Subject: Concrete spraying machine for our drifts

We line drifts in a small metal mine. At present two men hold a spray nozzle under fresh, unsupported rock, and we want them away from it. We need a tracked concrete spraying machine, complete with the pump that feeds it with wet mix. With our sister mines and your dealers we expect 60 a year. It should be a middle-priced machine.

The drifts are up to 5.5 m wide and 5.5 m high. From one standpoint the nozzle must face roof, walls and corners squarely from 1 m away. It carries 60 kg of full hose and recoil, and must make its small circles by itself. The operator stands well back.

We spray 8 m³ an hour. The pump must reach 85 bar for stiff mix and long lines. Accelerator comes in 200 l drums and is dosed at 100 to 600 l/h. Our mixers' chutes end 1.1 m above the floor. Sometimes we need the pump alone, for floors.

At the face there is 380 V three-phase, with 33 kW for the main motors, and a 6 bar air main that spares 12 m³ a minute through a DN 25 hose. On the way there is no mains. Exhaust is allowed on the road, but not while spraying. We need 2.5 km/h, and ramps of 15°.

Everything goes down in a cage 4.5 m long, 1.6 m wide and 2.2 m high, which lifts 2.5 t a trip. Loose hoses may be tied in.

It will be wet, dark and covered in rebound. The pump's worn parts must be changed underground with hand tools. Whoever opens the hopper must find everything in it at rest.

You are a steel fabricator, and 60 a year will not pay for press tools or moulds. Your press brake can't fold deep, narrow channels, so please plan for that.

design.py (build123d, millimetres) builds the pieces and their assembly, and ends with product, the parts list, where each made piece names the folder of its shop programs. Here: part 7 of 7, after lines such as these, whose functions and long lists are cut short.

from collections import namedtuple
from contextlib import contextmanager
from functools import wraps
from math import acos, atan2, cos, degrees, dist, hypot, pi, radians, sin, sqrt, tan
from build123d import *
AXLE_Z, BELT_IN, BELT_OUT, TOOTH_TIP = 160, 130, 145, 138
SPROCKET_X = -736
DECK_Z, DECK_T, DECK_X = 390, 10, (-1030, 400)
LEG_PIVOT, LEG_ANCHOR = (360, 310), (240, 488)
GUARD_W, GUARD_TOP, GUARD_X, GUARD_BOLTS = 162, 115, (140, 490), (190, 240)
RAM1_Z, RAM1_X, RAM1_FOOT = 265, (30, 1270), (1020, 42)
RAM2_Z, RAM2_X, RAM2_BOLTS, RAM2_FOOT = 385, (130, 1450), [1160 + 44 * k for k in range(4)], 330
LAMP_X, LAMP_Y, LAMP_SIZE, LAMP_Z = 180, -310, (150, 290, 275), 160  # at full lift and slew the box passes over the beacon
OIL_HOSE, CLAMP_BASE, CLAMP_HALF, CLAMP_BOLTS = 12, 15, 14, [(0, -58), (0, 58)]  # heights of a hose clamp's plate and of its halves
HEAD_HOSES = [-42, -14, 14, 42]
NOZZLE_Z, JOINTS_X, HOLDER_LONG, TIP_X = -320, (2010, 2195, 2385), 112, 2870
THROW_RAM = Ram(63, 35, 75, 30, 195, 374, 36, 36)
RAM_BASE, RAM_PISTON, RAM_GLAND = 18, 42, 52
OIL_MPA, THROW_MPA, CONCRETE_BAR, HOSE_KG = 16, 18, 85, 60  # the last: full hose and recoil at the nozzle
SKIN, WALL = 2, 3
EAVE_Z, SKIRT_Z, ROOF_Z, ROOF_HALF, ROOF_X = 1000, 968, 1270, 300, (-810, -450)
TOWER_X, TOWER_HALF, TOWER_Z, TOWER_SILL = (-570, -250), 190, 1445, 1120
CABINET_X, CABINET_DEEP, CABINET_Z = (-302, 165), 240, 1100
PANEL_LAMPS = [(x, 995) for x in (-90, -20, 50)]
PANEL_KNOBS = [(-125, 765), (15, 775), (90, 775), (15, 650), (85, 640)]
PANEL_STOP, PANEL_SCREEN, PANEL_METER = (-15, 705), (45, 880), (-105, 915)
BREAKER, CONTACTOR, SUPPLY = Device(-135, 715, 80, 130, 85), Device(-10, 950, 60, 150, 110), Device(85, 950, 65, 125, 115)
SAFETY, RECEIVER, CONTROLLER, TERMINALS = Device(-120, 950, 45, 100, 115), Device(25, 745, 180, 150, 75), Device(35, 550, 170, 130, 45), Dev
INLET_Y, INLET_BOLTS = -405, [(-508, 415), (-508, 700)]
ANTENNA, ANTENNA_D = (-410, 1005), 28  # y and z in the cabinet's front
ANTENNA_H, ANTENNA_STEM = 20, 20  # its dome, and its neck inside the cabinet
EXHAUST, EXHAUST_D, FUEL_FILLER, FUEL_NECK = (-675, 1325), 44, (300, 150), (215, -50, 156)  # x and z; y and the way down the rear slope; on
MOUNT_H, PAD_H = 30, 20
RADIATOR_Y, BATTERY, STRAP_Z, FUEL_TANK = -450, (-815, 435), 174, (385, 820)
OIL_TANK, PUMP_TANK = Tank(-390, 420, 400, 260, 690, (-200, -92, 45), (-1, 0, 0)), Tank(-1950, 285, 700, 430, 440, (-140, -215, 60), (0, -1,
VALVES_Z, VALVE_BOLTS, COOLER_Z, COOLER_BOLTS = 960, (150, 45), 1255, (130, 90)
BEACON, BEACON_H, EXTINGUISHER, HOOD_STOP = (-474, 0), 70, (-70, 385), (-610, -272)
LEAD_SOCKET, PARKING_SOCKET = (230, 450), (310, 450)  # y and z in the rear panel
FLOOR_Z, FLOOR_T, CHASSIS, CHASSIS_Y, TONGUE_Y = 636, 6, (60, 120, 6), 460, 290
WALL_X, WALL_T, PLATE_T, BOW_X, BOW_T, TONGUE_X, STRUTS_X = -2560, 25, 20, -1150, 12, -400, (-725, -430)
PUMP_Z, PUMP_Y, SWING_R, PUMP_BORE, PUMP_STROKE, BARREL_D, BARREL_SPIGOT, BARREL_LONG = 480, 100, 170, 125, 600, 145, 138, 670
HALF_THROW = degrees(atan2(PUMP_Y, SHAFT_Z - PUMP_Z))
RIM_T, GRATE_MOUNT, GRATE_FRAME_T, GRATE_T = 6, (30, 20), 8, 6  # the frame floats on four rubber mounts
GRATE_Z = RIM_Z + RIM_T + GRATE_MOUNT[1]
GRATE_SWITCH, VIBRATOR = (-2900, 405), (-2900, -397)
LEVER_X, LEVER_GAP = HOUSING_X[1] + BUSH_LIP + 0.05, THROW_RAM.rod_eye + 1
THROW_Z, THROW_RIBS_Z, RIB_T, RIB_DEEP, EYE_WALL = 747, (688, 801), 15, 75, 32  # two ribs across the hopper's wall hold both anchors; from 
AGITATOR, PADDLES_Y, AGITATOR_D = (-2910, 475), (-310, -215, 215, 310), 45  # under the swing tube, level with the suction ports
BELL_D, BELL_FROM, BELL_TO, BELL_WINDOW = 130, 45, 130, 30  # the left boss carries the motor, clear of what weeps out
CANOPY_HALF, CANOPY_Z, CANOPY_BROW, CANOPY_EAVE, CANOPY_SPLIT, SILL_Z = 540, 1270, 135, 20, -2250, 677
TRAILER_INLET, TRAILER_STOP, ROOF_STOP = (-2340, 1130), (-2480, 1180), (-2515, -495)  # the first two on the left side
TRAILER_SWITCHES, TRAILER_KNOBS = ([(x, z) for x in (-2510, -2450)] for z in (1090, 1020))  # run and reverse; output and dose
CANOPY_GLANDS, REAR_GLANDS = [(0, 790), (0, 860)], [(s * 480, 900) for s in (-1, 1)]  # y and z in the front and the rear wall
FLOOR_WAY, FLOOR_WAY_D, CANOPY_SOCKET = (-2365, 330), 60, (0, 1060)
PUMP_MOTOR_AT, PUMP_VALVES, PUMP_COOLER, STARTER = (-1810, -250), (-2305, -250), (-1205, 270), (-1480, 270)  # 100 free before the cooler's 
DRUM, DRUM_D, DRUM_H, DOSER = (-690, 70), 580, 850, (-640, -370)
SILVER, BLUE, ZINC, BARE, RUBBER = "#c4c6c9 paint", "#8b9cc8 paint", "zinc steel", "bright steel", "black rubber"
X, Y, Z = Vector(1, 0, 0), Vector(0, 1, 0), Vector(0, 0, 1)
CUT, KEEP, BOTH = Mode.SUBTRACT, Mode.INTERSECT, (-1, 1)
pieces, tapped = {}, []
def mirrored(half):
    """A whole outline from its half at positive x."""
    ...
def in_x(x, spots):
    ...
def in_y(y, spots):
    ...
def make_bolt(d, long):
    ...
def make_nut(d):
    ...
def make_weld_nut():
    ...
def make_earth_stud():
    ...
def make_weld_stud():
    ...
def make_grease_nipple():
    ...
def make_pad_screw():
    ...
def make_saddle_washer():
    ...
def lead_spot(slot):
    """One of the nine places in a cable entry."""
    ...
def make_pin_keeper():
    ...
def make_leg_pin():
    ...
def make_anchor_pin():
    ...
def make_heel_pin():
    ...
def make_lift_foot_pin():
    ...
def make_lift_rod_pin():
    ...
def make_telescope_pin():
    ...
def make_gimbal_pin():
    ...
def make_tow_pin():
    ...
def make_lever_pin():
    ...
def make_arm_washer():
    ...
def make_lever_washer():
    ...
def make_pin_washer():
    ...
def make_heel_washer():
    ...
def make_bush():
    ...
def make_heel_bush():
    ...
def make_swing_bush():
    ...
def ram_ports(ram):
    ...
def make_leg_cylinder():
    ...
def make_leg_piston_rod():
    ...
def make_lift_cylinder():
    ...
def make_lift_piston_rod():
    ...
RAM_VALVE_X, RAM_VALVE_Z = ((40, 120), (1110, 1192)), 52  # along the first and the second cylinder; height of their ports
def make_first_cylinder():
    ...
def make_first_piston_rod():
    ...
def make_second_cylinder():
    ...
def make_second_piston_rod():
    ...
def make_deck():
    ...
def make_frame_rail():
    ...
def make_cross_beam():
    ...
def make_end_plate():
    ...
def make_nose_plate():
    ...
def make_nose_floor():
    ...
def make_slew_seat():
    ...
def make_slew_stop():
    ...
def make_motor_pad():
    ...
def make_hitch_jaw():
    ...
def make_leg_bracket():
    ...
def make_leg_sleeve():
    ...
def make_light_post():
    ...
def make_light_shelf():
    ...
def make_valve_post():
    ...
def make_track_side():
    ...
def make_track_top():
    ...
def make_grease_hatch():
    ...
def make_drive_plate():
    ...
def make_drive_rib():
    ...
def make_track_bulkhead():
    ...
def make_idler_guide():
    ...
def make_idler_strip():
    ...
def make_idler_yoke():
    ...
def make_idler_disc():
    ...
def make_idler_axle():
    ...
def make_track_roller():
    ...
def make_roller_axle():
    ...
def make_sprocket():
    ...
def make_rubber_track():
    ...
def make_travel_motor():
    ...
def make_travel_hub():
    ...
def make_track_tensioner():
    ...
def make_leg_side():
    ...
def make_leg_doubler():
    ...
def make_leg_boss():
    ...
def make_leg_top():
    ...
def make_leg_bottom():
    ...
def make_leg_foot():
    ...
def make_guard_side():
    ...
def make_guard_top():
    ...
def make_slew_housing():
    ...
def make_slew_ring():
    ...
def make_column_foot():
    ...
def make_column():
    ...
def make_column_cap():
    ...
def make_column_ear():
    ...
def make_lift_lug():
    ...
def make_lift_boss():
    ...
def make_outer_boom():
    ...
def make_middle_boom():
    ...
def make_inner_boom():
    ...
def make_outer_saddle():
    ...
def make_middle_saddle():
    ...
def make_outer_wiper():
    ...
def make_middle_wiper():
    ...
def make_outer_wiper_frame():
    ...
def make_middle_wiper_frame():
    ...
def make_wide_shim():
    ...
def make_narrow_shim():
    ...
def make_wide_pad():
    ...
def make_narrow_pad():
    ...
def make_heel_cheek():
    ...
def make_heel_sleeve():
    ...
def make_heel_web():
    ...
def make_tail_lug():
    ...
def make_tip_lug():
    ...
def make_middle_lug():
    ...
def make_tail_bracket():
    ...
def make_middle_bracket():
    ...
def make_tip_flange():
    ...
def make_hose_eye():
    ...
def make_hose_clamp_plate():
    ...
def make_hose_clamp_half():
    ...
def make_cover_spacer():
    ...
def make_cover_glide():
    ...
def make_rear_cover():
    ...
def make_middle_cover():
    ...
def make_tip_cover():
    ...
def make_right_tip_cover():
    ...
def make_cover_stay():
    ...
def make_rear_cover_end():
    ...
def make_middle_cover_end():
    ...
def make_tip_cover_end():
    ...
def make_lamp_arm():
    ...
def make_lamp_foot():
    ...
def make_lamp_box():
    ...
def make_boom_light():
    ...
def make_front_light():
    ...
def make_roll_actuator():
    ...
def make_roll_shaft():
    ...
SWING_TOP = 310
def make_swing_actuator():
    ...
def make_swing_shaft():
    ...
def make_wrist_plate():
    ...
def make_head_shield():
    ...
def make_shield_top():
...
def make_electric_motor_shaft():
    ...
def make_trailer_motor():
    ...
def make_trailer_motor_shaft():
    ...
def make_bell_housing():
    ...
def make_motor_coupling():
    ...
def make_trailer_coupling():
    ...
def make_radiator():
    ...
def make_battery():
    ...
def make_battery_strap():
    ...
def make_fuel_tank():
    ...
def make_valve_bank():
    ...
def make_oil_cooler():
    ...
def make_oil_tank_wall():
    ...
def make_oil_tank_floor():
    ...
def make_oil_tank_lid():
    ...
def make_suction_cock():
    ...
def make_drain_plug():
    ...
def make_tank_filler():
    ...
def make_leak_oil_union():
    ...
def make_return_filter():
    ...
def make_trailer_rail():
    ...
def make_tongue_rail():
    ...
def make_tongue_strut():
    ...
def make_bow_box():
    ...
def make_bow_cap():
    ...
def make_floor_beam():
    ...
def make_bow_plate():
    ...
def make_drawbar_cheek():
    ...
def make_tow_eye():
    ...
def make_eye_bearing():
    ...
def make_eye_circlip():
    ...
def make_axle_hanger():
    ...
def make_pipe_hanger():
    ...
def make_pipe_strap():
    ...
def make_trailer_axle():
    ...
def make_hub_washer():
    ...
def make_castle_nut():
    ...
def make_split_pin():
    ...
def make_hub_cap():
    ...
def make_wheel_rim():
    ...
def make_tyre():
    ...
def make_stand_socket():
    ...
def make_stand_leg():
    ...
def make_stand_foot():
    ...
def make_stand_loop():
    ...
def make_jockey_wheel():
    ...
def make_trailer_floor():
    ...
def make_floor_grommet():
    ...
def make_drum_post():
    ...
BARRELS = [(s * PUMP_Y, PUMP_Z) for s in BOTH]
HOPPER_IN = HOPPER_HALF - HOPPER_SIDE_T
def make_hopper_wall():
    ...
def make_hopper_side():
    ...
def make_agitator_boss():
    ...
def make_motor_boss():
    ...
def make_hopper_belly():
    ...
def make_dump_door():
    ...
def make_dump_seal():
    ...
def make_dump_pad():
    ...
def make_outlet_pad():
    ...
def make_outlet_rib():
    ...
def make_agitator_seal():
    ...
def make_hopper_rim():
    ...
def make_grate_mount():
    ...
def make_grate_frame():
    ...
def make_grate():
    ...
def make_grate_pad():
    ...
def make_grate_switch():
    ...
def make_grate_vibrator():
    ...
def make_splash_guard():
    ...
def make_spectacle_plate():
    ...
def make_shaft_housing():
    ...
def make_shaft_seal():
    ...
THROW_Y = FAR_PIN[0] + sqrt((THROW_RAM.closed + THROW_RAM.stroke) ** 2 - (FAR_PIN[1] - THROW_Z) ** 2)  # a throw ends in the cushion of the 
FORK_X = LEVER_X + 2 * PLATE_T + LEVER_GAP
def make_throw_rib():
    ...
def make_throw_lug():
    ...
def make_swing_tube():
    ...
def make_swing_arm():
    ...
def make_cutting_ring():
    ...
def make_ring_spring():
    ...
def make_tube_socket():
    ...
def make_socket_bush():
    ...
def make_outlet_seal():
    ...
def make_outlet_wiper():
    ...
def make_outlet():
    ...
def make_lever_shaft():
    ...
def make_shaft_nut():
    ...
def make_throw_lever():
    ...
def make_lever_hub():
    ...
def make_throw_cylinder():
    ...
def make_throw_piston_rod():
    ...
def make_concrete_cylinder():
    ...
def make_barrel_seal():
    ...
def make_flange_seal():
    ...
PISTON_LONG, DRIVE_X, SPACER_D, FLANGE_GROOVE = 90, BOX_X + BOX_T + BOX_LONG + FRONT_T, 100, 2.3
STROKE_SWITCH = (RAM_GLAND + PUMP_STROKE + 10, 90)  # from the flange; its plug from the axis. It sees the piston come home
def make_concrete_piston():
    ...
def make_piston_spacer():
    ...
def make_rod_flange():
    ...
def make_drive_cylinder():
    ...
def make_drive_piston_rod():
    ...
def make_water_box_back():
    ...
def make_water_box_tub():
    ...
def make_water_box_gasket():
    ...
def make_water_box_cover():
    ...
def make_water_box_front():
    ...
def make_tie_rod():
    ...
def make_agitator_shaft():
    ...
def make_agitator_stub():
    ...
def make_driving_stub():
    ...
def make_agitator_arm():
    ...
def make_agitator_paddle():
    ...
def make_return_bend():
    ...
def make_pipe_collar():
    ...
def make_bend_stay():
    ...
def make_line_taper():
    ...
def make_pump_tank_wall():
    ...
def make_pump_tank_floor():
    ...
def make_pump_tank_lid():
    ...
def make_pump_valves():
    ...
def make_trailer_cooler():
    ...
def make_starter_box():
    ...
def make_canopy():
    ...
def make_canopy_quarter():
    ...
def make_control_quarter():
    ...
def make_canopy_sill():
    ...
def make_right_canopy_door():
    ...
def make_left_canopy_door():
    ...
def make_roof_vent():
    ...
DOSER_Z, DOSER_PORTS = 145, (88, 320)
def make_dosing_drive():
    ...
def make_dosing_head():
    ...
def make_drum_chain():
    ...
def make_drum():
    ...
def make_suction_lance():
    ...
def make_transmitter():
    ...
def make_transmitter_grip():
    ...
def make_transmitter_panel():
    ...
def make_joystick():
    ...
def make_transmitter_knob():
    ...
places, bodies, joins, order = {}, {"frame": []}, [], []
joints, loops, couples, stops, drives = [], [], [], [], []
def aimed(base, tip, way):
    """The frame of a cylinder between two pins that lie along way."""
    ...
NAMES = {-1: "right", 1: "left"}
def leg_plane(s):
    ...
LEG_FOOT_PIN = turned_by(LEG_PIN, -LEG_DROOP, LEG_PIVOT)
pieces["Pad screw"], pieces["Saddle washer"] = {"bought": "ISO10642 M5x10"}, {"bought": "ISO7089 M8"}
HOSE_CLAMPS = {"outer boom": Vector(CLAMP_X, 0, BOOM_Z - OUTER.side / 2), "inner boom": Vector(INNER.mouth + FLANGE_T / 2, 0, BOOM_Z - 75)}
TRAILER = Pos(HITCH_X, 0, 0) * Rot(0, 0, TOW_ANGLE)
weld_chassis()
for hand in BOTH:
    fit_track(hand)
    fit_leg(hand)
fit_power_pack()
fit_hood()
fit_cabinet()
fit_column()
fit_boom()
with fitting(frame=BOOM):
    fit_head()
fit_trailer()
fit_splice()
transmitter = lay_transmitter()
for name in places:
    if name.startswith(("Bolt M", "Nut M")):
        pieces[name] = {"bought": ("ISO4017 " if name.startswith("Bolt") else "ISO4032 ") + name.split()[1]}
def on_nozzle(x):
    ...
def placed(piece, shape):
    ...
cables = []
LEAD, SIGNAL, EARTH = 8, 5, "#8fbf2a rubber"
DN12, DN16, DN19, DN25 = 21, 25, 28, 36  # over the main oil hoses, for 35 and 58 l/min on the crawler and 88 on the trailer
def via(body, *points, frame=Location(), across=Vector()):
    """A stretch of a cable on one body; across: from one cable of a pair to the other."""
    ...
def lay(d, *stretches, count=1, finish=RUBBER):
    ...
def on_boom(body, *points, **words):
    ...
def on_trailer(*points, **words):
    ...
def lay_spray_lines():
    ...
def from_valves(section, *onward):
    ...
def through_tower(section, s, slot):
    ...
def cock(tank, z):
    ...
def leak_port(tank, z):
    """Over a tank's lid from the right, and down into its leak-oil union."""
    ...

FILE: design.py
def lay_oil_hoses():
    for s in BOTH:
        lay(16, from_valves(5 + 5 * s)[:2], via("frame", (-560, s * 130, 900), (-635, s * 80, 700), (-632, s * 75, DECK_Z), (-660, s * 90, 235), across=Y * 20 * s),
            via("frame", (SPROCKET_X, s * 200, AXLE_Z), (SPROCKET_X, s * 265, AXLE_Z), across=X * 44), count=2)
        barrel = leg_plane(s) * aimed(*in_y(0, (LEG_ANCHOR, LEG_FOOT_PIN)), Y)
        lay(OIL_HOSE, through_tower(5 + 4 * s, s, 3 * s), via("frame", (-160, s * 200, 720), (-60, s * 262, 590), (200, s * 275, 570), (380, s * 190, 575), across=Z * -16),
            via(f"{NAMES[s]} leg barrel", (10, 0, 80), (GUARD_BOLTS[0] - 15, 0, 80), frame=barrel, across=Z * -18), count=2)
    lay(OIL_HOSE, through_tower(2, -1, 0), via("frame", (-160, -130, 740), across=Z * -16), via("column", (-30, -135, 640), (90, -125, 620), across=Z * -16),
        via("lift barrel", (175, -75, 770), (196, -68, 879), across=X * 20), count=2)
    lay(OIL_HOSE, through_tower(8, 1, 2), via("frame", (-170, 180, 700), (-80, 255, 510), (110, 300, 456), across=Z * -16), via("frame", (205, 290, 456), (235, 231, 456), across=Z * -24), count=2)
    first, second = (Vector(x0 + (a + b) / 2, 0, z + RAM_VALVE_Z) for (x0, _), z, (a, b) in zip((RAM1_X, RAM2_X), (RAM1_Z, RAM2_Z), RAM_VALVE_X))
    lay(OIL_HOSE, through_tower(3, 1, -3), via("column", (-150, 125, 880), (-95, 170, 1090), (-10, 150, 1300), across=X * 16),  # up the left side and in under the cover, clear of the tail and the tower
        on_boom("outer boom", (70, 135, 10), (first.X, 120, 110), (first.X, 85, 185), (first.X, 84, 250), (first.X, 62, first.Z - 12), (first.X, 25, first.Z), across=X * 24), count=2)
    up, out = Z * 28, X * -22  # the loops of the head let it roll 180 deg and swing 90 deg either way
    ends = (on_boom("inner boom", (1565, -75, 60), (1585, -85, 160), (1620, -40, 212), (1665, -10, 212), across=Vector(-10, 0, 12)),
            on_boom("inner boom", (1580, -5, 10), across=up) + on_boom("wrist", (1570, 150, -90), (1500, 330, -30), (1540, 320, 120), (1700, 150, 80), across=X * 16)
            + on_boom("yoke", (1740, 250, 10), (1760, 380, -60), (1880, 300, -70), (1950, 120, -55), (1960, 46, -55), across=Z * 24),
            on_boom("inner boom", (1570, 45, 30), across=up) + on_boom("wrist", (1560, 220, 30), (1560, 330, 200), (1620, 220, 350), across=X * -16)
            + on_boom("wrist", (1720, 50, 335), (1800, 15, 335), (1880, 0, SWING_TOP + 7), across=Y * 16), None)
    for k, (end, y) in enumerate(zip(ends, HEAD_HOSES)):
        step_out = 16 * k
        outer, tip = (on_boom(body, *(middle + Vector(x, y, -CLAMP_BASE - 2 * CLAMP_HALF) for x in (-30, 30)), across=up * s) for (body, middle), s in zip(HOSE_CLAMPS.items(), BOTH))
        start = [*through_tower(4 + k, 1, k - 2), *via("frame", (-160, 165 + step_out, 860), (-115, 315 + step_out, 1030), (-35, 375 + step_out, 1260), across=X * 16),  # a bow for full lift and slew
                 *on_boom("outer boom", (120, 290 + step_out, -30), (270, 160 + step_out, -40), (470, 105 + step_out, -10), (620, y / 2 + 25, 15), across=Z * -16), *outer,
                 *on_boom("outer boom", (860, 70 + step_out, 10), across=Z * -16), *via("outer boom", (860, 140 + step_out, 1660), (760 + step_out, 210 + step_out, 1300), across=out),
                 *via("middle boom", (640 + step_out, 370 + step_out, 850), across=out), *via("middle boom", (860, 420 + step_out, 620 + step_out), across=Z * 22)]
        if end:
            lay(OIL_HOSE, start, via("inner boom", (1170 - step_out, 430 + step_out, 850), (1290 - step_out, 270 + step_out, 1410), (1250 - step_out, 90, 1800), across=out), tip, end, count=2)
        else:
            lay(OIL_HOSE, start, via("middle boom", (1080, 440, 900), (1180, 230, 1500), across=out), on_boom("middle boom", (second.X - 40, 85, 100), (second.X - 40, 80, 330), across=X * -16),
                on_boom("middle boom", second + Y * 60 - Z * 15, second + Y * 25, across=X * -30), count=2)
    lay(40, via("frame", cock(OIL_TANK, DECK_Z), (-690, 322, 438), (-785, 285, 482), (-820, 260, 570)))  # suction line, with a branch at the engine's pump
    lay(40, via("frame", (-517, 220, 570), (-620, 235, 590), (-783, 250, 620)))
    lay(30, via("frame", (-790, -415, 935), (-790, -370, 925), (-795, -310, 875)))  # coolant
    lay(30, via("frame", (-790, -415, 480), (-790, -380, 490), (-790, -330, 528)))
    lay(DN12, via("frame", (-403, 220, 570), (-335, 240, 620), (-300, 240, 800), (-300, 225, 895)))
    lay(DN16, via("frame", (-820, 240, 670), (-775, 230, 760), (-620, 255, 850), (-400, 265, 935), (-310, 239, 960)))
    lay(DN19, via("frame", (-342, -225, 990), (-395, -210, 1010), (-455, -165, 1065), (-475, -135, 1135)))  # valve bank > cooler > filter
    lay(DN19, via("frame", (-430, -110, 1135), (-440, -30, 1070), (-440, 150, 1070), (-385, 265, 1105), (-350, 328, 1115)))
    lay(8, via("frame", (-450, 250, 675), (-448, 250, 720), (-350, 215, 820), (-330, 225, 895)))  # load-sense line
    lay(14, via("frame", (-498, 205, 644), (-500, 205, 720), (-510, 215, 950), (-505, 255, 1140)), via("frame", *leak_port(OIL_TANK, DECK_Z)))  # case drain
    lay(10, via("frame", (-760, 265, 800), (-760, 200, 820), (-760, 70, 840)))  # diesel
    neck = Vector(DECK_X[0] + WALL, *FUEL_TANK) + Vector(FUEL_NECK)
    lay(56, via("frame", (0, 0, -30), (0, 0, -60), frame=on_rear_slope(*FUEL_FILLER).location), via("frame", neck + Z * 40, neck - Z * 25))


def lay_trailer_lines():
    x, y, z = *PUMP_VALVES, FLOOR_Z + 117
    lay(48, on_trailer(cock(PUMP_TANK, FLOOR_Z), (-2090, -100, 725), (-2090, -193, 785)))
    lay(25, on_trailer((-2200, -290, 850), (-2270, -335, 810), (-2290, -348, FLOOR_Z + 88)))
    lay(DN25, on_trailer((x, -137, 690), (x + 5, -95, 730), (-2230, 0, 850), (-2000, 35, 890), (-1500, 15, 900), (-1295, 15, 985), (PUMP_COOLER[0], 75, 1020)))
    lay(DN25, on_trailer((PUMP_COOLER[0], 240, 1066), (-1300, 240, 1135), (-1560, 240, 1150), (-1858, 235, 1115)))
    lay(16, on_trailer((-2070, -250, 931), (-2070, -240, 1010), (-2065, -80, 1150), *leak_port(PUMP_TANK, FLOOR_Z)))  # case drain
    for k in (0, 1):
        side = PUMP_Y * (2 * k - 1)
        lay(DN16, on_trailer((x + 50 * k - 25, y + 55, z), (x + 50 * k - 10, y + 85 + 15 * k, z + 25 + 10 * k), (-2200, -20 - 40 * k, 820 - 10 * k), (-1700, -35 + 10 * k, 740 - 30 * k)),
            on_trailer((-1440, -30 + 35 * k, 670), (-1350, -30 + 45 * k, 590 + 5 * k)),
            on_trailer((-1250, -55 + 125 * k, 575), (DRIVE_X + RAM_GLAND + RAM_PISTON + PUMP_STROKE - 30, side, PUMP_Z + 60)))
    lay(20, on_trailer(*in_x(DRIVE_X + RAM_GLAND + 30, mirrored([(PUMP_Y, PUMP_Z + 60), (60, PUMP_Z + 74)]))))  # joins the rod sides
    for s in BOTH:
        port = Vector((LEVER_X + FORK_X) / 2, s * (THROW_Y - ram_ports(THROW_RAM)[0]), THROW_Z + THROW_RAM.tube / 2 + 8)
        lay(20, on_trailer((x - 25 * s, y, z), (x - 25 * s, y, z + 70), (-2350, y + s * 55, 940), (-2415, s * 385, 950)), via(f"{NAMES[s]} throw barrel", port + Z * 70, port, frame=TRAILER))
    lay(OIL_HOSE, on_trailer((x, y - 55, z), (x, y - 55, z + 80), across=X * 50), on_trailer((-2345, -200, 990), (-2360, 230, 970), (*FLOOR_WAY, 760), (*FLOOR_WAY, 600), across=X * 16),
        on_trailer((-2450, 390, 460), (-2580, 470, 410), (-2750, 585, 450), (AGITATOR[0] + 46, HOPPER_IN + BELL_TO + 95, AGITATOR[1]), across=Z * 20), count=2)
    side = lambda x, z: [(x, STARTER[1] - 175, z), (x, STARTER[1] - 215, z)]  # a gland of the starter box
    lay(26, on_trailer((STARTER[0], 95, 1000), (STARTER[0], 0, 1020), (-1510, -130, 1040), (-1580, -230, 1035)))
    lay(18, on_trailer(*in_y(CANOPY_HALF + ENTRY_TERMINALS, [TRAILER_INLET]), (TRAILER_INLET[0], 480, TRAILER_INLET[1] + 10), (-2200, 440, 1210), (-1700, 400, 1210), (-1490, 380, 1160), (-1480, 380, FLOOR_Z + 450)))
    lay(LEAD, on_trailer((STARTER[0] + 85, 200, 760), (PUMP_COOLER[0] - 90, 200, 760)))
    lay(12, on_trailer((-1500, 95, 700), (-1530, 50, 690), (-1700, 40, 665), (-1980, -10, 655), (-2130, -120, 670), (x + 123, y + 55, FLOOR_Z + 50)))
    for k, (y, z) in enumerate(BARRELS):  # stroke switches
        plug = Vector(DRIVE_X + STROKE_SWITCH[0], y + STROKE_SWITCH[1], z)
        lay(SIGNAL, on_trailer(*side(-1410, 735 + 20 * k), (-1320, -25, 715 + 15 * k), (-1250, 10 * k - 32, 630), (-1150, 55 * k - 25, 595), plug + Vector(-70, 20, 95), plug + Vector(-15, 35, 25), plug + Y * 15, plug))
    ends = ((-1055, -70, 805), (-1050, -230, 850), (-1020, -350, 880)), ((-1060, -250, 960), (-900, -440, 1005), (DOSER[0] - 140, DOSER[1] - DOSER_PORTS[0], FLOOR_Z + PAD_H + DOSER_PORTS[1] + 30))
    for d, (y, z), end in zip((12, SIGNAL), CANOPY_GLANDS, ends):  # dosing pump; its pressure switch
        lay(d, on_trailer(*side(-1420, z), (-1340, y, z), *((BOW_X + x, y, z) for x in (-60, -20, 20, 45)), *end))
    rearward = lambda k: [(-1500 + 14 * k, 200, FLOOR_Z + 450), (-1520 + 14 * k, 190, 1170), (-1620, 130 + 12 * k, 1215), (-1750, 120 + 12 * k, 1220), (-2250, 120 + 12 * k, 1220), (-2380, 120 + 12 * k, 1215)]
    ends = (((-2640, -500, 915), (-2800, -470, 1070), (-2860, -460, 1200), (-2900, -405, 1165), (*VIBRATOR, GRATE_Z + GRATE_FRAME_T + 180)),
            ((-2625, 500, 890), (-2670, 495, 800), (-2820, 430, 740), (*GRATE_SWITCH, 775), (*GRATE_SWITCH, GRATE_Z + GRATE_FRAME_T - 66)))
    for k, (d, (y, z), end) in enumerate(zip((10, SIGNAL), REAR_GLANDS, ends)):  # vibrator; grate switch
        lay(d, on_trailer(*rearward(k), (-2480, 0.8 * y, 1130), (WALL_X + 60, 0.95 * y, z + 25), (WALL_X + 12, y, z), (WALL_X - 30, y, z), *end))
    behind = lambda spot: [(spot[0], CANOPY_HALF - 90, spot[1] + 15), (spot[0], CANOPY_HALF - 45, spot[1])]
    for end in (*map(behind, (TRAILER_STOP, *TRAILER_SWITCHES, *TRAILER_KNOBS)), [(ROOF_STOP[0] + 20, ROOF_STOP[1] + 80, 1190), (*ROOF_STOP, CANOPY_Z - 47)]):
        lay(SIGNAL, on_trailer(*rearward(2), *end), finish="blue rubber")
    floor, canopy, hopper = (EARTH_STUDS[name] for name in ("floor", "canopy", "hopper"))
    for wire in ([*side(-1520, 760), floor + Z * 60, floor + Z * 12], [*side(-1520, 1060), canopy - Z * 70, canopy - Z * 12], [*rearward(3), (-2510, 230, 1000), hopper + X * 50 + Z * 10, hopper + X * 12]):
        lay(SIGNAL, on_trailer(*wire), finish=EARTH)


def terminal(device, end, k=0):
    """Two points out of a terminal in the upper (1) or the lower row (-1)."""
    count = min(int(device.wide // 18), 6)
    x, z = device.x + 18 * (k - (count - 1) / 2), device.z + end * (device.high / 2 - 11)
    return via("frame", (x, CABINET_BACK - WALL - device.deep * 0.65, z), (x, -445, z))


def link(d, start, end, finish=RUBBER):
    middle = (start[-1][1] + end[-1][1]) / 2
    lay(d, start, via("frame", (middle.X, -470, middle.Z)), end[::-1], finish=finish)


def lay_leads():
    behind = lambda spot, deep: via("frame", (spot[0], PANEL_Y - WALL + deep, spot[1]), (spot[0], PANEL_Y + deep + 22, spot[1]))
    link(14, via("frame", (CABINET_X[1] + ENTRY_TERMINALS, INLET_Y, INLET_Z), (CABINET_X[1], INLET_Y, INLET_Z), (110, INLET_Y - 15, INLET_Z + 5), (20, -465, 660)), terminal(BREAKER, -1))
    link(10, terminal(BREAKER, 1, 1), terminal(CONTACTOR, 1, 2))
    for start, end in ((terminal(BREAKER, 1), terminal(SUPPLY, 1)), (terminal(SUPPLY, -1), terminal(TERMINALS, 1)), (terminal(TERMINALS, -1), terminal(CONTROLLER, -1))):
        link(LEAD, start, end, "red rubber")
    for start, end in ((terminal(TERMINALS, 1, 1), terminal(SAFETY, -1)), (terminal(TERMINALS, 1, 3), terminal(RECEIVER, -1)), (terminal(RECEIVER, -1, 5), terminal(CONTROLLER, 1, 2)),
                       (terminal(RECEIVER, 1), terminal(SAFETY, 1, 1)), (terminal(SAFETY, 1), terminal(CONTACTOR, -1)), (terminal(SAFETY, -1, 1), terminal(CONTROLLER, 1)),
                       (behind(PANEL_STOP, 47), terminal(SAFETY, -1, 1)), (behind(PANEL_SCREEN, 30), terminal(CONTROLLER, 1, 4)), (behind(PANEL_METER, 30), terminal(BREAKER, 1, 3)),
                       *((behind(spot, 40), terminal(CONTROLLER, 1, 5)) for spot in PANEL_LAMPS), *((behind(spot, 45), terminal(CONTROLLER, -1, 3)) for spot in PANEL_KNOBS)):
        link(SIGNAL, start, end, "blue rubber")
    coaxial = (CABINET_X[1] - ANTENNA_STEM, *ANTENNA), (135, ANTENNA[0] - 1, ANTENNA[1]), (118, -440, 1002), (118, -480, 940), (85, -485, 835)
    lay(SIGNAL, via("frame", *coaxial), terminal(RECEIVER, 1, 4)[::-1])

    def leaves(start, way, slot):
        x, z, _ = Vector(CABINET_WAYS[way]) + Vector(lead_spot(slot))
        return start + via("frame", ((start[-1][1].X + x) / 2 - 50, -480, (start[-1][1].Z + z) / 2), (x, -400, z), *((x, CABINET_BACK + y, z) for y in (-20, 8, 20)))

    lay(18, leaves(terminal(CONTACTOR, -1, 1), 0, 4), via("frame", (-285, -245, 835), (-345, -205, 775), (-385, -195, 760)))
    lay(12, leaves(terminal(CONTROLLER, -1, 1), 1, 4), via("frame", (-255, -270, 1020), (-295, -235, 1085), (-304, -170, 1090), (-304, 190, 1090)))
    lay(SIGNAL, leaves(terminal(CONTROLLER, -1, 2), 1, 7), via("frame", (-275, -250, 1060), (-345, -176, 1130), (-350, -174, 1350), (-375, -135, 1400), (BEACON[0] + 15, BEACON[1] - 20, 1410), (*BEACON, TOWER_Z)))
    lay(LEAD, leaves(terminal(TERMINALS, -1, 1), 1, 6), via("frame", (-330, -255, 1075), (-380, -170, 1110), (-385, 90, 1112), (-382, 150, 1160), (-382, 145, COOLER_Z - 15), (-382, 110, COOLER_Z)))
    lay(SIGNAL, leaves(terminal(SAFETY, 1, 1), 1, 3), via("frame", (-330, -285, 1000), (-500, -275, 1080), (-600, -272, 1170), (*HOOD_STOP, ROOF_Z - 47)))
    lay(SIGNAL, leaves(terminal(TERMINALS, -1, 2), 1, 5), via("frame", (-215, -250, 950), (-170, -205, 870), (-130, -165, 930)), via("column", (-120, -135, 1220)), on_boom("outer boom", (-60, -190, 110), (LAMP_X - 160, LAMP_Y + 10, LAMP_Z + 125), (LAMP_X - 105, LAMP_Y, LAMP_Z + 155)))
    lay(SIGNAL, leaves(terminal(TERMINALS, -1, 3), 0, 2), via("frame", (-200, -280, 760), (-150, -280, 430), (100, -275, 405), (340, -110, 420), (400, -20, 520), (392, 10, 790), (405, 15, 830)))
    lay(10, leaves(terminal(TERMINALS, 1, 2), 0, 6), via("frame", (-330, -275, 870), (-540, -220, 850), (-590, -50, 890), (-620, 200, 870), (-650, 320, 660), (-710, 370, 620), (BATTERY[0] + 90, BATTERY[1] - 60, 588)), finish="red rubber")
    lay(LEAD, leaves(terminal(CONTROLLER, -1, 4), 0, 0), via("frame", (-330, -290, 830), (-580, -270, 770), (-715, -200, 740)))  # engine stop, start and alternator
    lay(12, via("frame", (BATTERY[0] - 90, BATTERY[1] - 60, 588), (-930, 350, 625), (-990, 220, 620), (-1000, 110, 600), (-960, 30, 590)))  # minus, to the starter's body
    lay(12, via("frame", (BATTERY[0] + 90, BATTERY[1] - 60, 588), (-750, 372, 640), (-890, 360, 675), (-985, 220, 665), (-1000, 110, 640), (-950, 30, 615)), finish="red rubber")
    stud = via("frame", EARTH_STUDS["cabinet"] - Y * 12, EARTH_STUDS["cabinet"] - Y * 110)
    for wire in (stud + via("frame", (118, -430, 660), (CABINET_X[1] - 25, INLET_Y, INLET_Z + 12), (CABINET_X[1] + ENTRY_TERMINALS, INLET_Y, INLET_Z + 12)), stud + via("frame", (60, -480, 560), EARTH_STUDS["panel"] + Y * 60, EARTH_STUDS["panel"] + Y * 12),
                 leaves(stud, 0, 1) + via("frame", (-235, -272, 780), EARTH_STUDS["deck"] + Z * 80, EARTH_STUDS["deck"] + Z * 12)):
        lay(SIGNAL, wire, finish=EARTH)
    socket = Vector(DECK_X[0], *LEAD_SOCKET)
    for d, start, slot, shift in ((10, terminal(SAFETY, -1), 8, Z * 5), (LEAD, terminal(CONTROLLER, -1, 5), 7, Z * -5)):  # stop circuit and CAN, to the socket
        way = (-330, -265, 900), (-545, -200, 900), (-610, -40, 925), (-650, 185, 900), (-690, 195, 720), (-720, 195, 510), (-810, 205, 435), socket + X * 90, socket + X * 34
        lay(d, leaves(start, 0, slot), via("frame", *(Vector(point) + shift for point in way)))
    lay(12, via("frame", socket - X * PLUG_LONG, socket - X * (PLUG_LONG + 40), (-1250, 290, 340)),  # the trailer's own lead, with a loop for the hitch's swing
        on_trailer((-230, 270, 230), (-350, 150, 320), (-480, 0, 440), (-800, 0, 500), (-1000, 0, 570), (-1250, -5, 595), (-1340, -5, 650), (-1420, 30, 700), (STARTER[0] + 40, STARTER[1] - 175, 710)))


lay_spray_lines()
lay_oil_hoses()
lay_trailer_lines()
lay_leads()


if __name__ == "__main__":
    assembly = Compound(children=[
        *placed("Deck", make_deck()),  # Deck
        *placed("Frame rail", make_frame_rail()),  # Frame rail
        *placed("End plate", make_end_plate()),  # End plate
        *placed("Nose plate", make_nose_plate()),  # Nose plate
        *placed("Nose floor", make_nose_floor()),  # Nose floor
        *placed("Cross beam", make_cross_beam()),  # Cross beam
        *placed("Hitch jaw", make_hitch_jaw()),  # Hitch jaw
        *placed("Slew seat", make_slew_seat()),  # Slew seat
        *placed("Slew stop", make_slew_stop()),  # Slew stop
        *placed("Earth stud", make_earth_stud()),  # Earth stud
        *placed("Nut M6", make_nut(6)),  # Nut M6
        *placed("Motor pad", make_motor_pad()),  # Motor pad
        *placed("Track top", make_track_top()),  # Track top
        *placed("Track side", make_track_side()),  # Track side
        *placed("Track bulkhead", make_track_bulkhead()),  # Track bulkhead
        *placed("Idler guide", make_idler_guide()),  # Idler guide
        *placed("Idler strip", make_idler_strip()),  # Idler strip
        *placed("Drive plate", make_drive_plate()),  # Drive plate
        *placed("Drive rib", make_drive_rib()),  # Drive rib
        *placed("Leg bracket", make_leg_bracket()),  # Leg bracket
        *placed("Leg sleeve", make_leg_sleeve()),  # Leg sleeve
        *placed("Light post", make_light_post()),  # Light post
        *placed("Light shelf", make_light_shelf()),  # Light shelf
        *placed("Valve post", make_valve_post()),  # Valve post
        *placed("Air nipple", make_air_nipple()),  # Air nipple
        *placed("Line nipple", make_line_nipple()),  # Line nipple
        *placed("Idler yoke", make_idler_yoke()),  # Idler yoke
        *placed("Track tensioner", make_track_tensioner()),  # Track tensioner
        *placed("Bolt M12x30", make_bolt(12, 30)),  # Bolt M12x30
        *placed("Idler axle", make_idler_axle()),  # Idler axle
        *placed("Idler disc", make_idler_disc()),  # Idler disc
        *placed("Track roller", make_track_roller()),  # Track roller
        *placed("Roller axle", make_roller_axle()),  # Roller axle
        *placed("Bolt M12x25", make_bolt(12, 25)),  # Bolt M12x25
        *placed("Grease hatch", make_grease_hatch()),  # Grease hatch
        *placed("Bolt M8x12", make_bolt(8, 12)),  # Bolt M8x12
        *placed("Travel motor", make_travel_motor()),  # Travel motor
        *placed("Travel hub", make_travel_hub()),  # Travel hub
        *placed("Bolt M10x35", make_bolt(10, 35)),  # Bolt M10x35
        *placed("Sprocket", make_sprocket()),  # Sprocket
        *placed("Rubber track", make_rubber_track()),  # Rubber track
        *placed("Bush", make_bush()),  # Bush
        *placed("Grease nipple", make_grease_nipple()),  # Grease nipple
        *placed("Leg cylinder", make_leg_cylinder()),  # Leg cylinder
        *placed("Leg piston rod", make_leg_piston_rod()),  # Leg piston rod

        *placed("Leg bottom", make_leg_bottom()),  # Leg bottom
        *placed("Leg side", make_leg_side()),  # Leg side
        *placed("Leg top", make_leg_top()),  # Leg top
        *placed("Leg foot", make_leg_foot()),  # Leg foot
        *placed("Leg doubler", make_leg_doubler()),  # Leg doubler
        *placed("Leg boss", make_leg_boss()),  # Leg boss
        *placed("Leg pin", make_leg_pin()),  # Leg pin
        *placed("Pin washer", make_pin_washer()),  # Pin washer
        *placed("Guard top", make_guard_top()),  # Guard top
        *placed("Guard side", make_guard_side()),  # Guard side
        *placed("Bolt M8x16", make_bolt(8, 16)),  # Bolt M8x16
        *placed("Anchor pin", make_anchor_pin()),  # Anchor pin
        *placed("Engine mount", make_engine_mount()),  # Engine mount
        *placed("Diesel engine", make_diesel_engine()),  # Diesel engine
        *placed("Bolt M10x20", make_bolt(10, 20)),  # Bolt M10x20
        *placed("Engine pump", make_engine_pump()),  # Engine pump
        *placed("Bolt M10x30", make_bolt(10, 30)),  # Bolt M10x30
        *placed("Radiator", make_radiator()),  # Radiator
        *placed("Battery", make_battery()),  # Battery
        *placed("Battery strap", make_battery_strap()),  # Battery strap
        *placed("Electric motor", make_electric_motor()),  # Electric motor
        *placed("Electric motor shaft", make_electric_motor_shaft()),  # Electric motor shaft
        *placed("Motor coupling", make_motor_coupling()),  # Motor coupling
        *placed("Bell housing", make_bell_housing()),  # Bell housing
        *placed("Bolt M16x55", make_bolt(16, 55)),  # Bolt M16x55
        *placed("Nut M16", make_nut(16)),  # Nut M16
        *placed("Motor pump", make_motor_pump()),  # Motor pump
        *placed("Motor pump shaft", make_motor_pump_shaft()),  # Motor pump shaft
        *placed("Bolt M12x35", make_bolt(12, 35)),  # Bolt M12x35
        *placed("Oil tank floor", make_oil_tank_floor()),  # Oil tank floor
        *placed("Oil tank wall", make_oil_tank_wall()),  # Oil tank wall
        *placed("Oil tank lid", make_oil_tank_lid()),  # Oil tank lid
        *placed("Tank filler", make_tank_filler()),  # Tank filler
        *placed("Leak-oil union", make_leak_oil_union()),  # Leak-oil union
        *placed("Suction cock", make_suction_cock()),  # Suction cock
        *placed("Drain plug", make_drain_plug()),  # Drain plug
        *placed("Return filter", make_return_filter()),  # Return filter
        *placed("Bolt M8x25", make_bolt(8, 25)),  # Bolt M8x25
        *placed("Tower", make_tower()),  # Tower
        *placed("Tower foot", make_tower_foot()),  # Tower foot
        *placed("Weld nut", make_weld_nut()),  # Weld nut
        *placed("Tower side", make_tower_side()),  # Tower side
        *placed("Tower rib", make_tower_rib()),  # Tower rib
        *placed("Hose grommet", make_hose_grommet()),  # Hose grommet
        *placed("Oil cooler", make_oil_cooler()),  # Oil cooler
        *placed("Valve bank", make_valve_bank()),  # Valve bank
        *placed("Beacon", make_beacon()),  # Beacon
        *placed("Bolt M6x16", make_bolt(6, 16)),  # Bolt M6x16
        *placed("Rear panel", make_rear_panel()),  # Rear panel
        *placed("Hood roof", make_hood_roof()),  # Hood roof
        *placed("Hood cowl", make_hood_cowl()),  # Hood cowl
        *placed("Grab handle", make_grab_handle()),  # Grab handle
        *placed("Fuel filler", make_fuel_filler()),  # Fuel filler
        *placed("Roof hatch", make_roof_hatch()),  # Roof hatch
        *placed("Door leaf", make_door_leaf()),  # Door leaf
        *placed("Door wing", make_door_wing()),  # Door wing
        *placed("Lid latch", make_lid_latch()),  # Lid latch
        *placed("Lid catch", make_lid_catch()),  # Lid catch
        *placed("Door post", make_door_post()),  # Door post
        *placed("Right door", make_right_door()),  # Right door
        *placed("Door latch", make_door_latch()),  # Door latch
        *placed("Door catch", make_door_catch()),  # Door catch
        *placed("Left door", make_left_door()),  # Left door
        *placed("Fuel tank", make_fuel_tank()),  # Fuel tank
        *placed("Stop button", make_stop_button()),  # Stop button
        *placed("Panel nut", make_panel_nut()),  # Panel nut
        *placed("Lead socket", make_lead_socket()),  # Lead socket
        *placed("Parking socket", make_parking_socket()),  # Parking socket
        *placed("Bridging plug", make_bridging_plug()),  # Bridging plug
        *placed("Bolt M6x25", make_bolt(6, 25)),  # Bolt M6x25
        *placed("Tail pipe", make_tail_pipe()),  # Tail pipe
        *placed("Fire extinguisher", make_fire_extinguisher()),  # Fire extinguisher
        *placed("Front light", make_front_light()),  # Front light
        *placed("Air valve", make_air_valve()),  # Air valve
        *placed("Hand valve", make_hand_valve()),  # Hand valve
        *placed("Air elbow", make_air_elbow()),  # Air elbow
        *placed("Air union", make_air_union()),  # Air union
        *placed("Hose elbow", make_hose_elbow()),  # Hose elbow
        *placed("Hose nipple", make_hose_nipple()),  # Hose nipple
        *placed("Cabinet back", make_cabinet_back()),  # Cabinet back
        *placed("Cabinet shell", make_cabinet_shell()),  # Cabinet shell
        *placed("Lead grommet", make_lead_grommet()),  # Lead grommet
        *placed("Signal grommet", make_signal_grommet()),  # Signal grommet
        *placed("Weld stud", make_weld_stud()),  # Weld stud
        *placed("Line clamp", make_line_clamp()),  # Line clamp
        *placed("Main breaker", make_main_breaker()),  # Main breaker
        *placed("Bolt M6x12", make_bolt(6, 12)),  # Bolt M6x12
        *placed("Contactor", make_contactor()),  # Contactor
        *placed("Power supply", make_power_supply()),  # Power supply
        *placed("Safety relay", make_safety_relay()),  # Safety relay
        *placed("Radio receiver", make_radio_receiver()),  # Radio receiver
        *placed("Controller", make_controller()),  # Controller
        *placed("Fuse block", make_fuse_block()),  # Fuse block
        *placed("Mains inlet", make_mains_inlet()),  # Mains inlet
        *placed("Antenna", make_antenna()),  # Antenna
        *placed("Inlet cover top", make_inlet_cover_top()),  # Inlet cover top
        *placed("Inlet cover", make_inlet_cover()),  # Inlet cover
        *placed("Panel gasket", make_panel_gasket()),  # Panel gasket
        *placed("Control panel", make_control_panel()),  # Control panel
        *placed("Signal lamp", make_signal_lamp()),  # Signal lamp
        *placed("Selector switch", make_selector_switch()),  # Selector switch
        *placed("Display", make_display()),  # Display
        *placed("Voltmeter", make_voltmeter()),  # Voltmeter
        *placed("Breaker handle", make_breaker_handle()),  # Breaker handle
        *placed("Panel curtain", make_panel_curtain()),  # Panel curtain
        *placed("Curtain strip", make_curtain_strip()),  # Curtain strip
        *placed("Slew housing", make_slew_housing()),  # Slew housing
        *placed("Slew ring", make_slew_ring()),  # Slew ring
        *placed("Bolt M16x50", make_bolt(16, 50)),  # Bolt M16x50
        *placed("Column foot", make_column_foot()),  # Column foot
        *placed("Column", make_column()),  # Column
        *placed("Column cap", make_column_cap()),  # Column cap
        *placed("Column ear", make_column_ear()),  # Column ear
        *placed("Lift lug", make_lift_lug()),  # Lift lug
        *placed("Lift boss", make_lift_boss()),  # Lift boss
        *placed("Bolt M16x45", make_bolt(16, 45)),  # Bolt M16x45
        *placed("Lift cylinder", make_lift_cylinder()),  # Lift cylinder
        *placed("Lift piston rod", make_lift_piston_rod()),  # Lift piston rod
        *placed("Lift foot pin", make_lift_foot_pin()),  # Lift foot pin
        *placed("Outer boom", make_outer_boom()),  # Outer boom
        *placed("Outer saddle", make_outer_saddle()),  # Outer saddle
        *placed("Heel cheek", make_heel_cheek()),  # Heel cheek
        *placed("Heel sleeve", make_heel_sleeve()),  # Heel sleeve
        *placed("Heel web", make_heel_web()),  # Heel web
        *placed("Tail lug", make_tail_lug()),  # Tail lug
        *placed("Cover spacer", make_cover_spacer()),  # Cover spacer
        *placed("Tail bracket", make_tail_bracket()),  # Tail bracket
        *placed("Hose eye", make_hose_eye()),  # Hose eye
        *placed("Hose clamp plate", make_hose_clamp_plate()),  # Hose clamp plate
        *placed("Heel bush", make_heel_bush()),  # Heel bush
        *placed("Heel pin", make_heel_pin()),  # Heel pin
        *placed("Heel washer", make_heel_washer()),  # Heel washer
        *placed("Pin keeper", make_pin_keeper()),  # Pin keeper
        *placed("Lift rod pin", make_lift_rod_pin()),  # Lift rod pin
        *placed("Middle boom", make_middle_boom()),  # Middle boom
        *placed("Middle saddle", make_middle_saddle()),  # Middle saddle
        *placed("Middle lug", make_middle_lug()),  # Middle lug
        *placed("Middle bracket", make_middle_bracket()),  # Middle bracket
        *placed("Outer wiper frame", make_outer_wiper_frame()),  # Outer wiper frame
        *placed("Outer wiper", make_outer_wiper()),  # Outer wiper
        *placed("Wide shim", make_wide_shim()),  # Wide shim
        *placed("Wide pad", make_wide_pad()),  # Wide pad
        *placed("Pad screw", make_pad_screw()),  # Pad screw
        *placed("Saddle washer", make_saddle_washer()),  # Saddle washer
        *placed("Bolt M4x16", make_bolt(4, 16)),  # Bolt M4x16
        *placed("Inner boom", make_inner_boom()),  # Inner boom
        *placed("Tip flange", make_tip_flange()),  # Tip flange
        *placed("Tip lug", make_tip_lug()),  # Tip lug
        *placed("Cover stay", make_cover_stay()),  # Cover stay
        *placed("Middle wiper frame", make_middle_wiper_frame()),  # Middle wiper frame
        *placed("Middle wiper", make_middle_wiper()),  # Middle wiper
        *placed("Narrow shim", make_narrow_shim()),  # Narrow shim
        *placed("Narrow pad", make_narrow_pad()),  # Narrow pad
        *placed("First cylinder", make_first_cylinder()),  # First cylinder
        *placed("First piston rod", make_first_piston_rod()),  # First piston rod
        *placed("Telescope pin", make_telescope_pin()),  # Telescope pin
        *placed("Second cylinder", make_second_cylinder()),  # Second cylinder
        *placed("Second piston rod", make_second_piston_rod()),  # Second piston rod
        *placed("Rear cover end", make_rear_cover_end()),  # Rear cover end
        *placed("Rear cover", make_rear_cover()),  # Rear cover
        *placed("Middle cover end", make_middle_cover_end()),  # Middle cover end
        *placed("Middle cover", make_middle_cover()),  # Middle cover
        *placed("Cover glide", make_cover_glide()),  # Cover glide
        *placed("Bolt M6x8", make_bolt(6, 8)),  # Bolt M6x8
        *placed("Tip cover end", make_tip_cover_end()),  # Tip cover end
        *placed("Right tip cover", make_right_tip_cover()),  # Right tip cover
        *placed("Tip cover", make_tip_cover()),  # Tip cover
        *placed("Hose clamp half", make_hose_clamp_half()),  # Hose clamp half
        *placed("Bolt M8x70", make_bolt(8, 70)),  # Bolt M8x70
        *placed("Hose chain", make_hose_chain()),  # Hose chain
        *placed("Lamp foot", make_lamp_foot()),  # Lamp foot
        *placed("Lamp arm", make_lamp_arm()),  # Lamp arm
        *placed("Lamp box", make_lamp_box()),  # Lamp box
        *placed("Boom light", make_boom_light()),  # Boom light
        *placed("Roll actuator", make_roll_actuator()),  # Roll actuator
        *placed("Roll shaft", make_roll_shaft()),  # Roll shaft
        *placed("Wrist plate", make_wrist_plate()),  # Wrist plate
        *placed("Swing actuator", make_swing_actuator()),  # Swing actuator
        *placed("Swing shaft", make_swing_shaft()),  # Swing shaft
        *placed("Shield top", make_shield_top()),  # Shield top
        *placed("Head shield", make_head_shield()),  # Head shield
        *placed("Head yoke", make_head_yoke()),  # Head yoke
        *placed("Motor plate", make_motor_plate()),  # Motor plate
        *placed("Orbital motor", make_orbital_motor()),  # Orbital motor
        *placed("Orbital shaft", make_orbital_shaft()),  # Orbital shaft
        *placed("Gimbal block", make_gimbal_block()),  # Gimbal block
        *placed("Gimbal pin", make_gimbal_pin()),  # Gimbal pin
        *placed("Crank", make_crank()),  # Crank
        *placed("Bolt M10x80", make_bolt(10, 80)),  # Bolt M10x80
        *placed("Rocker", make_rocker()),  # Rocker
        *placed("Rocker sleeve", make_rocker_sleeve()),  # Rocker sleeve
        *placed("Rocker front", make_rocker_front()),  # Rocker front
        *placed("Nozzle saddle", make_nozzle_saddle()),  # Nozzle saddle
        *placed("Nozzle pipe", make_nozzle_pipe()),  # Nozzle pipe
        *placed("Sleeve hanger", make_sleeve_hanger()),  # Sleeve hanger
        *placed("Hose sleeve", make_hose_sleeve()),  # Hose sleeve
        *placed("Manifold lug", make_manifold_lug()),  # Manifold lug
        *placed("Bearing housing", make_bearing_housing()),  # Bearing housing
        *placed("Bearing insert", make_bearing_insert()),  # Bearing insert
        *placed("Nut M10", make_nut(10)),  # Nut M10
        *placed("Gimbal journal", make_gimbal_journal()),  # Gimbal journal
        *placed("Bolt M12x110", make_bolt(12, 110)),  # Bolt M12x110
        *placed("Crank pin", make_crank_pin()),  # Crank pin
        *placed("Air manifold", make_air_manifold()),  # Air manifold
        *placed("Branch elbow", make_branch_elbow()),  # Branch elbow
        *placed("Port elbow", make_port_elbow()),  # Port elbow
        *placed("Air check valve", make_air_check_valve()),  # Air check valve
        *placed("Check valve", make_check_valve()),  # Check valve
        *placed("Hose tail", make_hose_tail()),  # Hose tail
        *placed("Coupling half", make_coupling_half()),  # Coupling half
        *placed("Mixer core", make_mixer_core()),  # Mixer core
        *placed("Front seal", make_front_seal()),  # Front seal
        *placed("Rear seal", make_rear_seal()),  # Rear seal
        *placed("Air ring", make_air_ring()),  # Air ring
        *placed("Tip holder", make_tip_holder()),  # Tip holder
        *placed("Nozzle tip", make_nozzle_tip()),  # Nozzle tip
        *placed("Hopper wall", make_hopper_wall()),  # Hopper wall
        *placed("Hopper belly", make_hopper_belly()),  # Hopper belly
        *placed("Hopper side", make_hopper_side()),  # Hopper side
        *placed("Agitator boss", make_agitator_boss()),  # Agitator boss
        *placed("Motor boss", make_motor_boss()),  # Motor boss
        *placed("Shaft housing", make_shaft_housing()),  # Shaft housing
        *placed("Outlet pad", make_outlet_pad()),  # Outlet pad
        *placed("Outlet rib", make_outlet_rib()),  # Outlet rib
        *placed("Hopper rim", make_hopper_rim()),  # Hopper rim
        *placed("Splash guard", make_splash_guard()),  # Splash guard
        *placed("Dump pad", make_dump_pad()),  # Dump pad
        *placed("Dump door", make_dump_door()),  # Dump door
        *placed("Dump seal", make_dump_seal()),  # Dump seal
        *placed("Trailer rail", make_trailer_rail()),  # Trailer rail
        *placed("Bow plate", make_bow_plate()),  # Bow plate
        *placed("Bow box", make_bow_box()),  # Bow box
        *placed("Bow cap", make_bow_cap()),  # Bow cap
        *placed("Tongue rail", make_tongue_rail()),  # Tongue rail
        *placed("Tongue strut", make_tongue_strut()),  # Tongue strut
        *placed("Drawbar cheek", make_drawbar_cheek()),  # Drawbar cheek
        *placed("Tow eye", make_tow_eye()),  # Tow eye
        *placed("Eye bearing", make_eye_bearing()),  # Eye bearing
        *placed("Eye circlip", make_eye_circlip()),  # Eye circlip
        *placed("Axle hanger", make_axle_hanger()),  # Axle hanger
        *placed("Trailer axle", make_trailer_axle()),  # Trailer axle
        *placed("Pipe hanger", make_pipe_hanger()),  # Pipe hanger
        *placed("Throw rib", make_throw_rib()),  # Throw rib
        *placed("Throw lug", make_throw_lug()),  # Throw lug
        *placed("Stand socket", make_stand_socket()),  # Stand socket
        *placed("Stand leg", make_stand_leg()),  # Stand leg
        *placed("Stand foot", make_stand_foot()),  # Stand foot
        *placed("Stand loop", make_stand_loop()),  # Stand loop
        *placed("Bolt M12x90", make_bolt(12, 90)),  # Bolt M12x90
        *placed("Nut M12", make_nut(12)),  # Nut M12
        *placed("Wheel rim", make_wheel_rim()),  # Wheel rim
        *placed("Tyre", make_tyre()),  # Tyre
        *placed("Hub washer", make_hub_washer()),  # Hub washer
        *placed("Castle nut", make_castle_nut()),  # Castle nut
        *placed("Split pin", make_split_pin()),  # Split pin
        *placed("Hub cap", make_hub_cap()),  # Hub cap
        *placed("Tie rod", make_tie_rod()),  # Tie rod
        *placed("Water box tub", make_water_box_tub()),  # Water box tub
        *placed("Water box back", make_water_box_back()),  # Water box back
        *placed("Water box front", make_water_box_front()),  # Water box front
        *placed("Drive cylinder", make_drive_cylinder()),  # Drive cylinder
        *placed("Drive piston rod", make_drive_piston_rod()),  # Drive piston rod
        *placed("Flange seal", make_flange_seal()),  # Flange seal
        *placed("Bolt M12x40", make_bolt(12, 40)),  # Bolt M12x40
        *placed("Concrete piston", make_concrete_piston()),  # Concrete piston
        *placed("Piston spacer", make_piston_spacer()),  # Piston spacer
        *placed("Rod flange", make_rod_flange()),  # Rod flange
        *placed("Concrete cylinder", make_concrete_cylinder()),  # Concrete cylinder
        *placed("Barrel seal", make_barrel_seal()),  # Barrel seal
        *placed("Nut M20", make_nut(20)),  # Nut M20
        *placed("Water box cover", make_water_box_cover()),  # Water box cover
        *placed("Water box gasket", make_water_box_gasket()),  # Water box gasket
        *placed("Spectacle plate", make_spectacle_plate()),  # Spectacle plate
        *placed("Agitator seal", make_agitator_seal()),  # Agitator seal
        *placed("Agitator shaft", make_agitator_shaft()),  # Agitator shaft
        *placed("Agitator arm", make_agitator_arm()),  # Agitator arm
        *placed("Agitator paddle", make_agitator_paddle()),  # Agitator paddle
        *placed("Agitator stub", make_agitator_stub()),  # Agitator stub
        *placed("Bolt M10x45", make_bolt(10, 45)),  # Bolt M10x45
        *placed("Driving stub", make_driving_stub()),  # Driving stub
        *placed("Swing bush", make_swing_bush()),  # Swing bush
        *placed("Shaft seal", make_shaft_seal()),  # Shaft seal
        *placed("Swing arm", make_swing_arm()),  # Swing arm
        *placed("Swing tube", make_swing_tube()),  # Swing tube
        *placed("Tube socket", make_tube_socket()),  # Tube socket
        *placed("Outlet seal", make_outlet_seal()),  # Outlet seal
        *placed("Socket bush", make_socket_bush()),  # Socket bush
        *placed("Outlet wiper", make_outlet_wiper()),  # Outlet wiper
        *placed("Ring spring", make_ring_spring()),  # Ring spring
        *placed("Cutting ring", make_cutting_ring()),  # Cutting ring
        *placed("Lever shaft", make_lever_shaft()),  # Lever shaft
        *placed("Arm washer", make_arm_washer()),  # Arm washer
        *placed("Bolt M24x50", make_bolt(24, 50)),  # Bolt M24x50
        *placed("Lever hub", make_lever_hub()),  # Lever hub
        *placed("Throw lever", make_throw_lever()),  # Throw lever
        *placed("Lever washer", make_lever_washer()),  # Lever washer
        *placed("Shaft nut", make_shaft_nut()),  # Shaft nut
        *placed("Throw cylinder", make_throw_cylinder()),  # Throw cylinder
        *placed("Throw piston rod", make_throw_piston_rod()),  # Throw piston rod
        *placed("Lever pin", make_lever_pin()),  # Lever pin
        *placed("Outlet", make_outlet()),  # Outlet
        *placed("Bolt M12x50", make_bolt(12, 50)),  # Bolt M12x50
        *placed("Grate mount", make_grate_mount()),  # Grate mount
        *placed("Grate frame", make_grate_frame()),  # Grate frame
        *placed("Grate pad", make_grate_pad()),  # Grate pad
        *placed("Grate", make_grate()),  # Grate
        *placed("Grate switch", make_grate_switch()),  # Grate switch
        *placed("Grate vibrator", make_grate_vibrator()),  # Grate vibrator
        *placed("Trailer floor", make_trailer_floor()),  # Trailer floor
        *placed("Floor beam", make_floor_beam()),  # Floor beam
        *placed("Floor grommet", make_floor_grommet()),  # Floor grommet
        *placed("Drum post", make_drum_post()),  # Drum post
        *placed("Drum chain", make_drum_chain()),  # Drum chain
        *placed("Pump valves", make_pump_valves()),  # Pump valves
        *placed("Trailer cooler", make_trailer_cooler()),  # Trailer cooler
        *placed("Starter box", make_starter_box()),  # Starter box
        *placed("Trailer motor", make_trailer_motor()),  # Trailer motor
        *placed("Trailer motor shaft", make_trailer_motor_shaft()),  # Trailer motor shaft
        *placed("Trailer coupling", make_trailer_coupling()),  # Trailer coupling
        *placed("Trailer pump", make_trailer_pump()),  # Trailer pump
        *placed("Trailer pump shaft", make_trailer_pump_shaft()),  # Trailer pump shaft
        *placed("Pump tank floor", make_pump_tank_floor()),  # Pump tank floor
        *placed("Pump tank wall", make_pump_tank_wall()),  # Pump tank wall
        *placed("Pump tank lid", make_pump_tank_lid()),  # Pump tank lid
        *placed("Canopy", make_canopy()),  # Canopy
        *placed("Roof vent", make_roof_vent()),  # Roof vent
        *placed("Canopy sill", make_canopy_sill()),  # Canopy sill
        *placed("Canopy quarter", make_canopy_quarter()),  # Canopy quarter
        *placed("Right canopy door", make_right_canopy_door()),  # Right canopy door
        *placed("Flap leaf", make_flap_leaf()),  # Flap leaf
        *placed("Flap wing", make_flap_wing()),  # Flap wing
        *placed("Control quarter", make_control_quarter()),  # Control quarter
        *placed("Left canopy door", make_left_canopy_door()),  # Left canopy door
        *placed("Trailer isolator", make_trailer_isolator()),  # Trailer isolator
        *placed("Setting knob", make_setting_knob()),  # Setting knob
        *placed("Lead gland", make_lead_gland()),  # Lead gland
        *placed("Dosing drive", make_dosing_drive()),  # Dosing drive
        *placed("Dosing head", make_dosing_head()),  # Dosing head
        *placed("Pressure switch", make_pressure_switch()),  # Pressure switch
        *placed("Drum", make_drum()),  # Drum
        *placed("Suction lance", make_suction_lance()),  # Suction lance
        *placed("Jockey wheel", make_jockey_wheel()),  # Jockey wheel
        *placed("Return bend", make_return_bend()),  # Return bend
        *placed("Pipe collar", make_pipe_collar()),  # Pipe collar
        *placed("Bend stay", make_bend_stay()),  # Bend stay
        *placed("Large coupling half", make_large_coupling_half()),  # Large coupling half
        *placed("Line taper", make_line_taper()),  # Line taper
        *placed("Pipe strap", make_pipe_strap()),  # Pipe strap
        *placed("Tow pin", make_tow_pin()),  # Tow pin
        *placed("Lead plug", make_lead_plug()),  # Lead plug
        *placed("Transmitter", make_transmitter()),  # Transmitter
        *placed("Transmitter panel", make_transmitter_panel()),  # Transmitter panel
        *placed("Joystick", make_joystick()),  # Joystick
        *placed("Transmitter knob", make_transmitter_knob()),  # Transmitter knob
        *placed("Transmitter grip", make_transmitter_grip()),  # Transmitter grip
    ])
    product = {
        "name": "HP6 tracked shotcrete robot with pump trailer",
        "yearly": 60,
        "pieces": pieces,
        "bodies": bodies,
        "joins": joins,
        "joints": joints,
        "loops": loops,
        "couples": couples,
        "stops": stops,
        "drives": drives,
        "tools": [{"on": "Nozzle tip-1", "at": on_nozzle(TIP_X), "payload_kg": HOSE_KG}],
        "carries": [{"on": ["Nozzle pipe-1"], "newtons": 10 * HOSE_KG}],
        "cables": cables,
        "order": order,
        "beside": transmitter,
        "show": [
            {"move": {"right leg": 60, "left leg": 60, "right track": 60, "left track": 60}, "seconds": 0.8},
            {"move": {"right leg": 0, "left leg": 0, "lift": 20, "slew": 35, "swing": -45}, "seconds": 1.2},
            {"move": {"first stage": 600, "second stage": 700, "roll": 80, "wobble": 720, "agitator": 180, "right piston": PUMP_STROKE, "left piston": -PUMP_STROKE}, "seconds": 1.5},
            {"move": {"slew": -30, "roll": -80, "swing": 60, "wobble": 1440, "agitator": 360, "swing tube": 2 * HALF_THROW}, "seconds": 1.5},
            {"move": {"first stage": 0, "second stage": 0, "lift": 0, "slew": 0, "roll": 0, "swing": 0, "wobble": 1800, "right piston": 0, "left piston": 0}, "seconds": 1.5},
        ],
        "spec": {
            "grams": 3300000,
            "volts": 380,
            "watts": 33000,
            "loads": [{"in": copy, "bar": CONCRETE_BAR} for copy in ("Concrete cylinder-1", "Swing tube-1", "Return bend-1")],
            "flows": [{"of": "concrete", "bar": 8, "in": on_nozzle(JOINTS_X[0] - 30), "out": on_nozzle(TIP_X - 10), "bore": 38}],
        },
    }
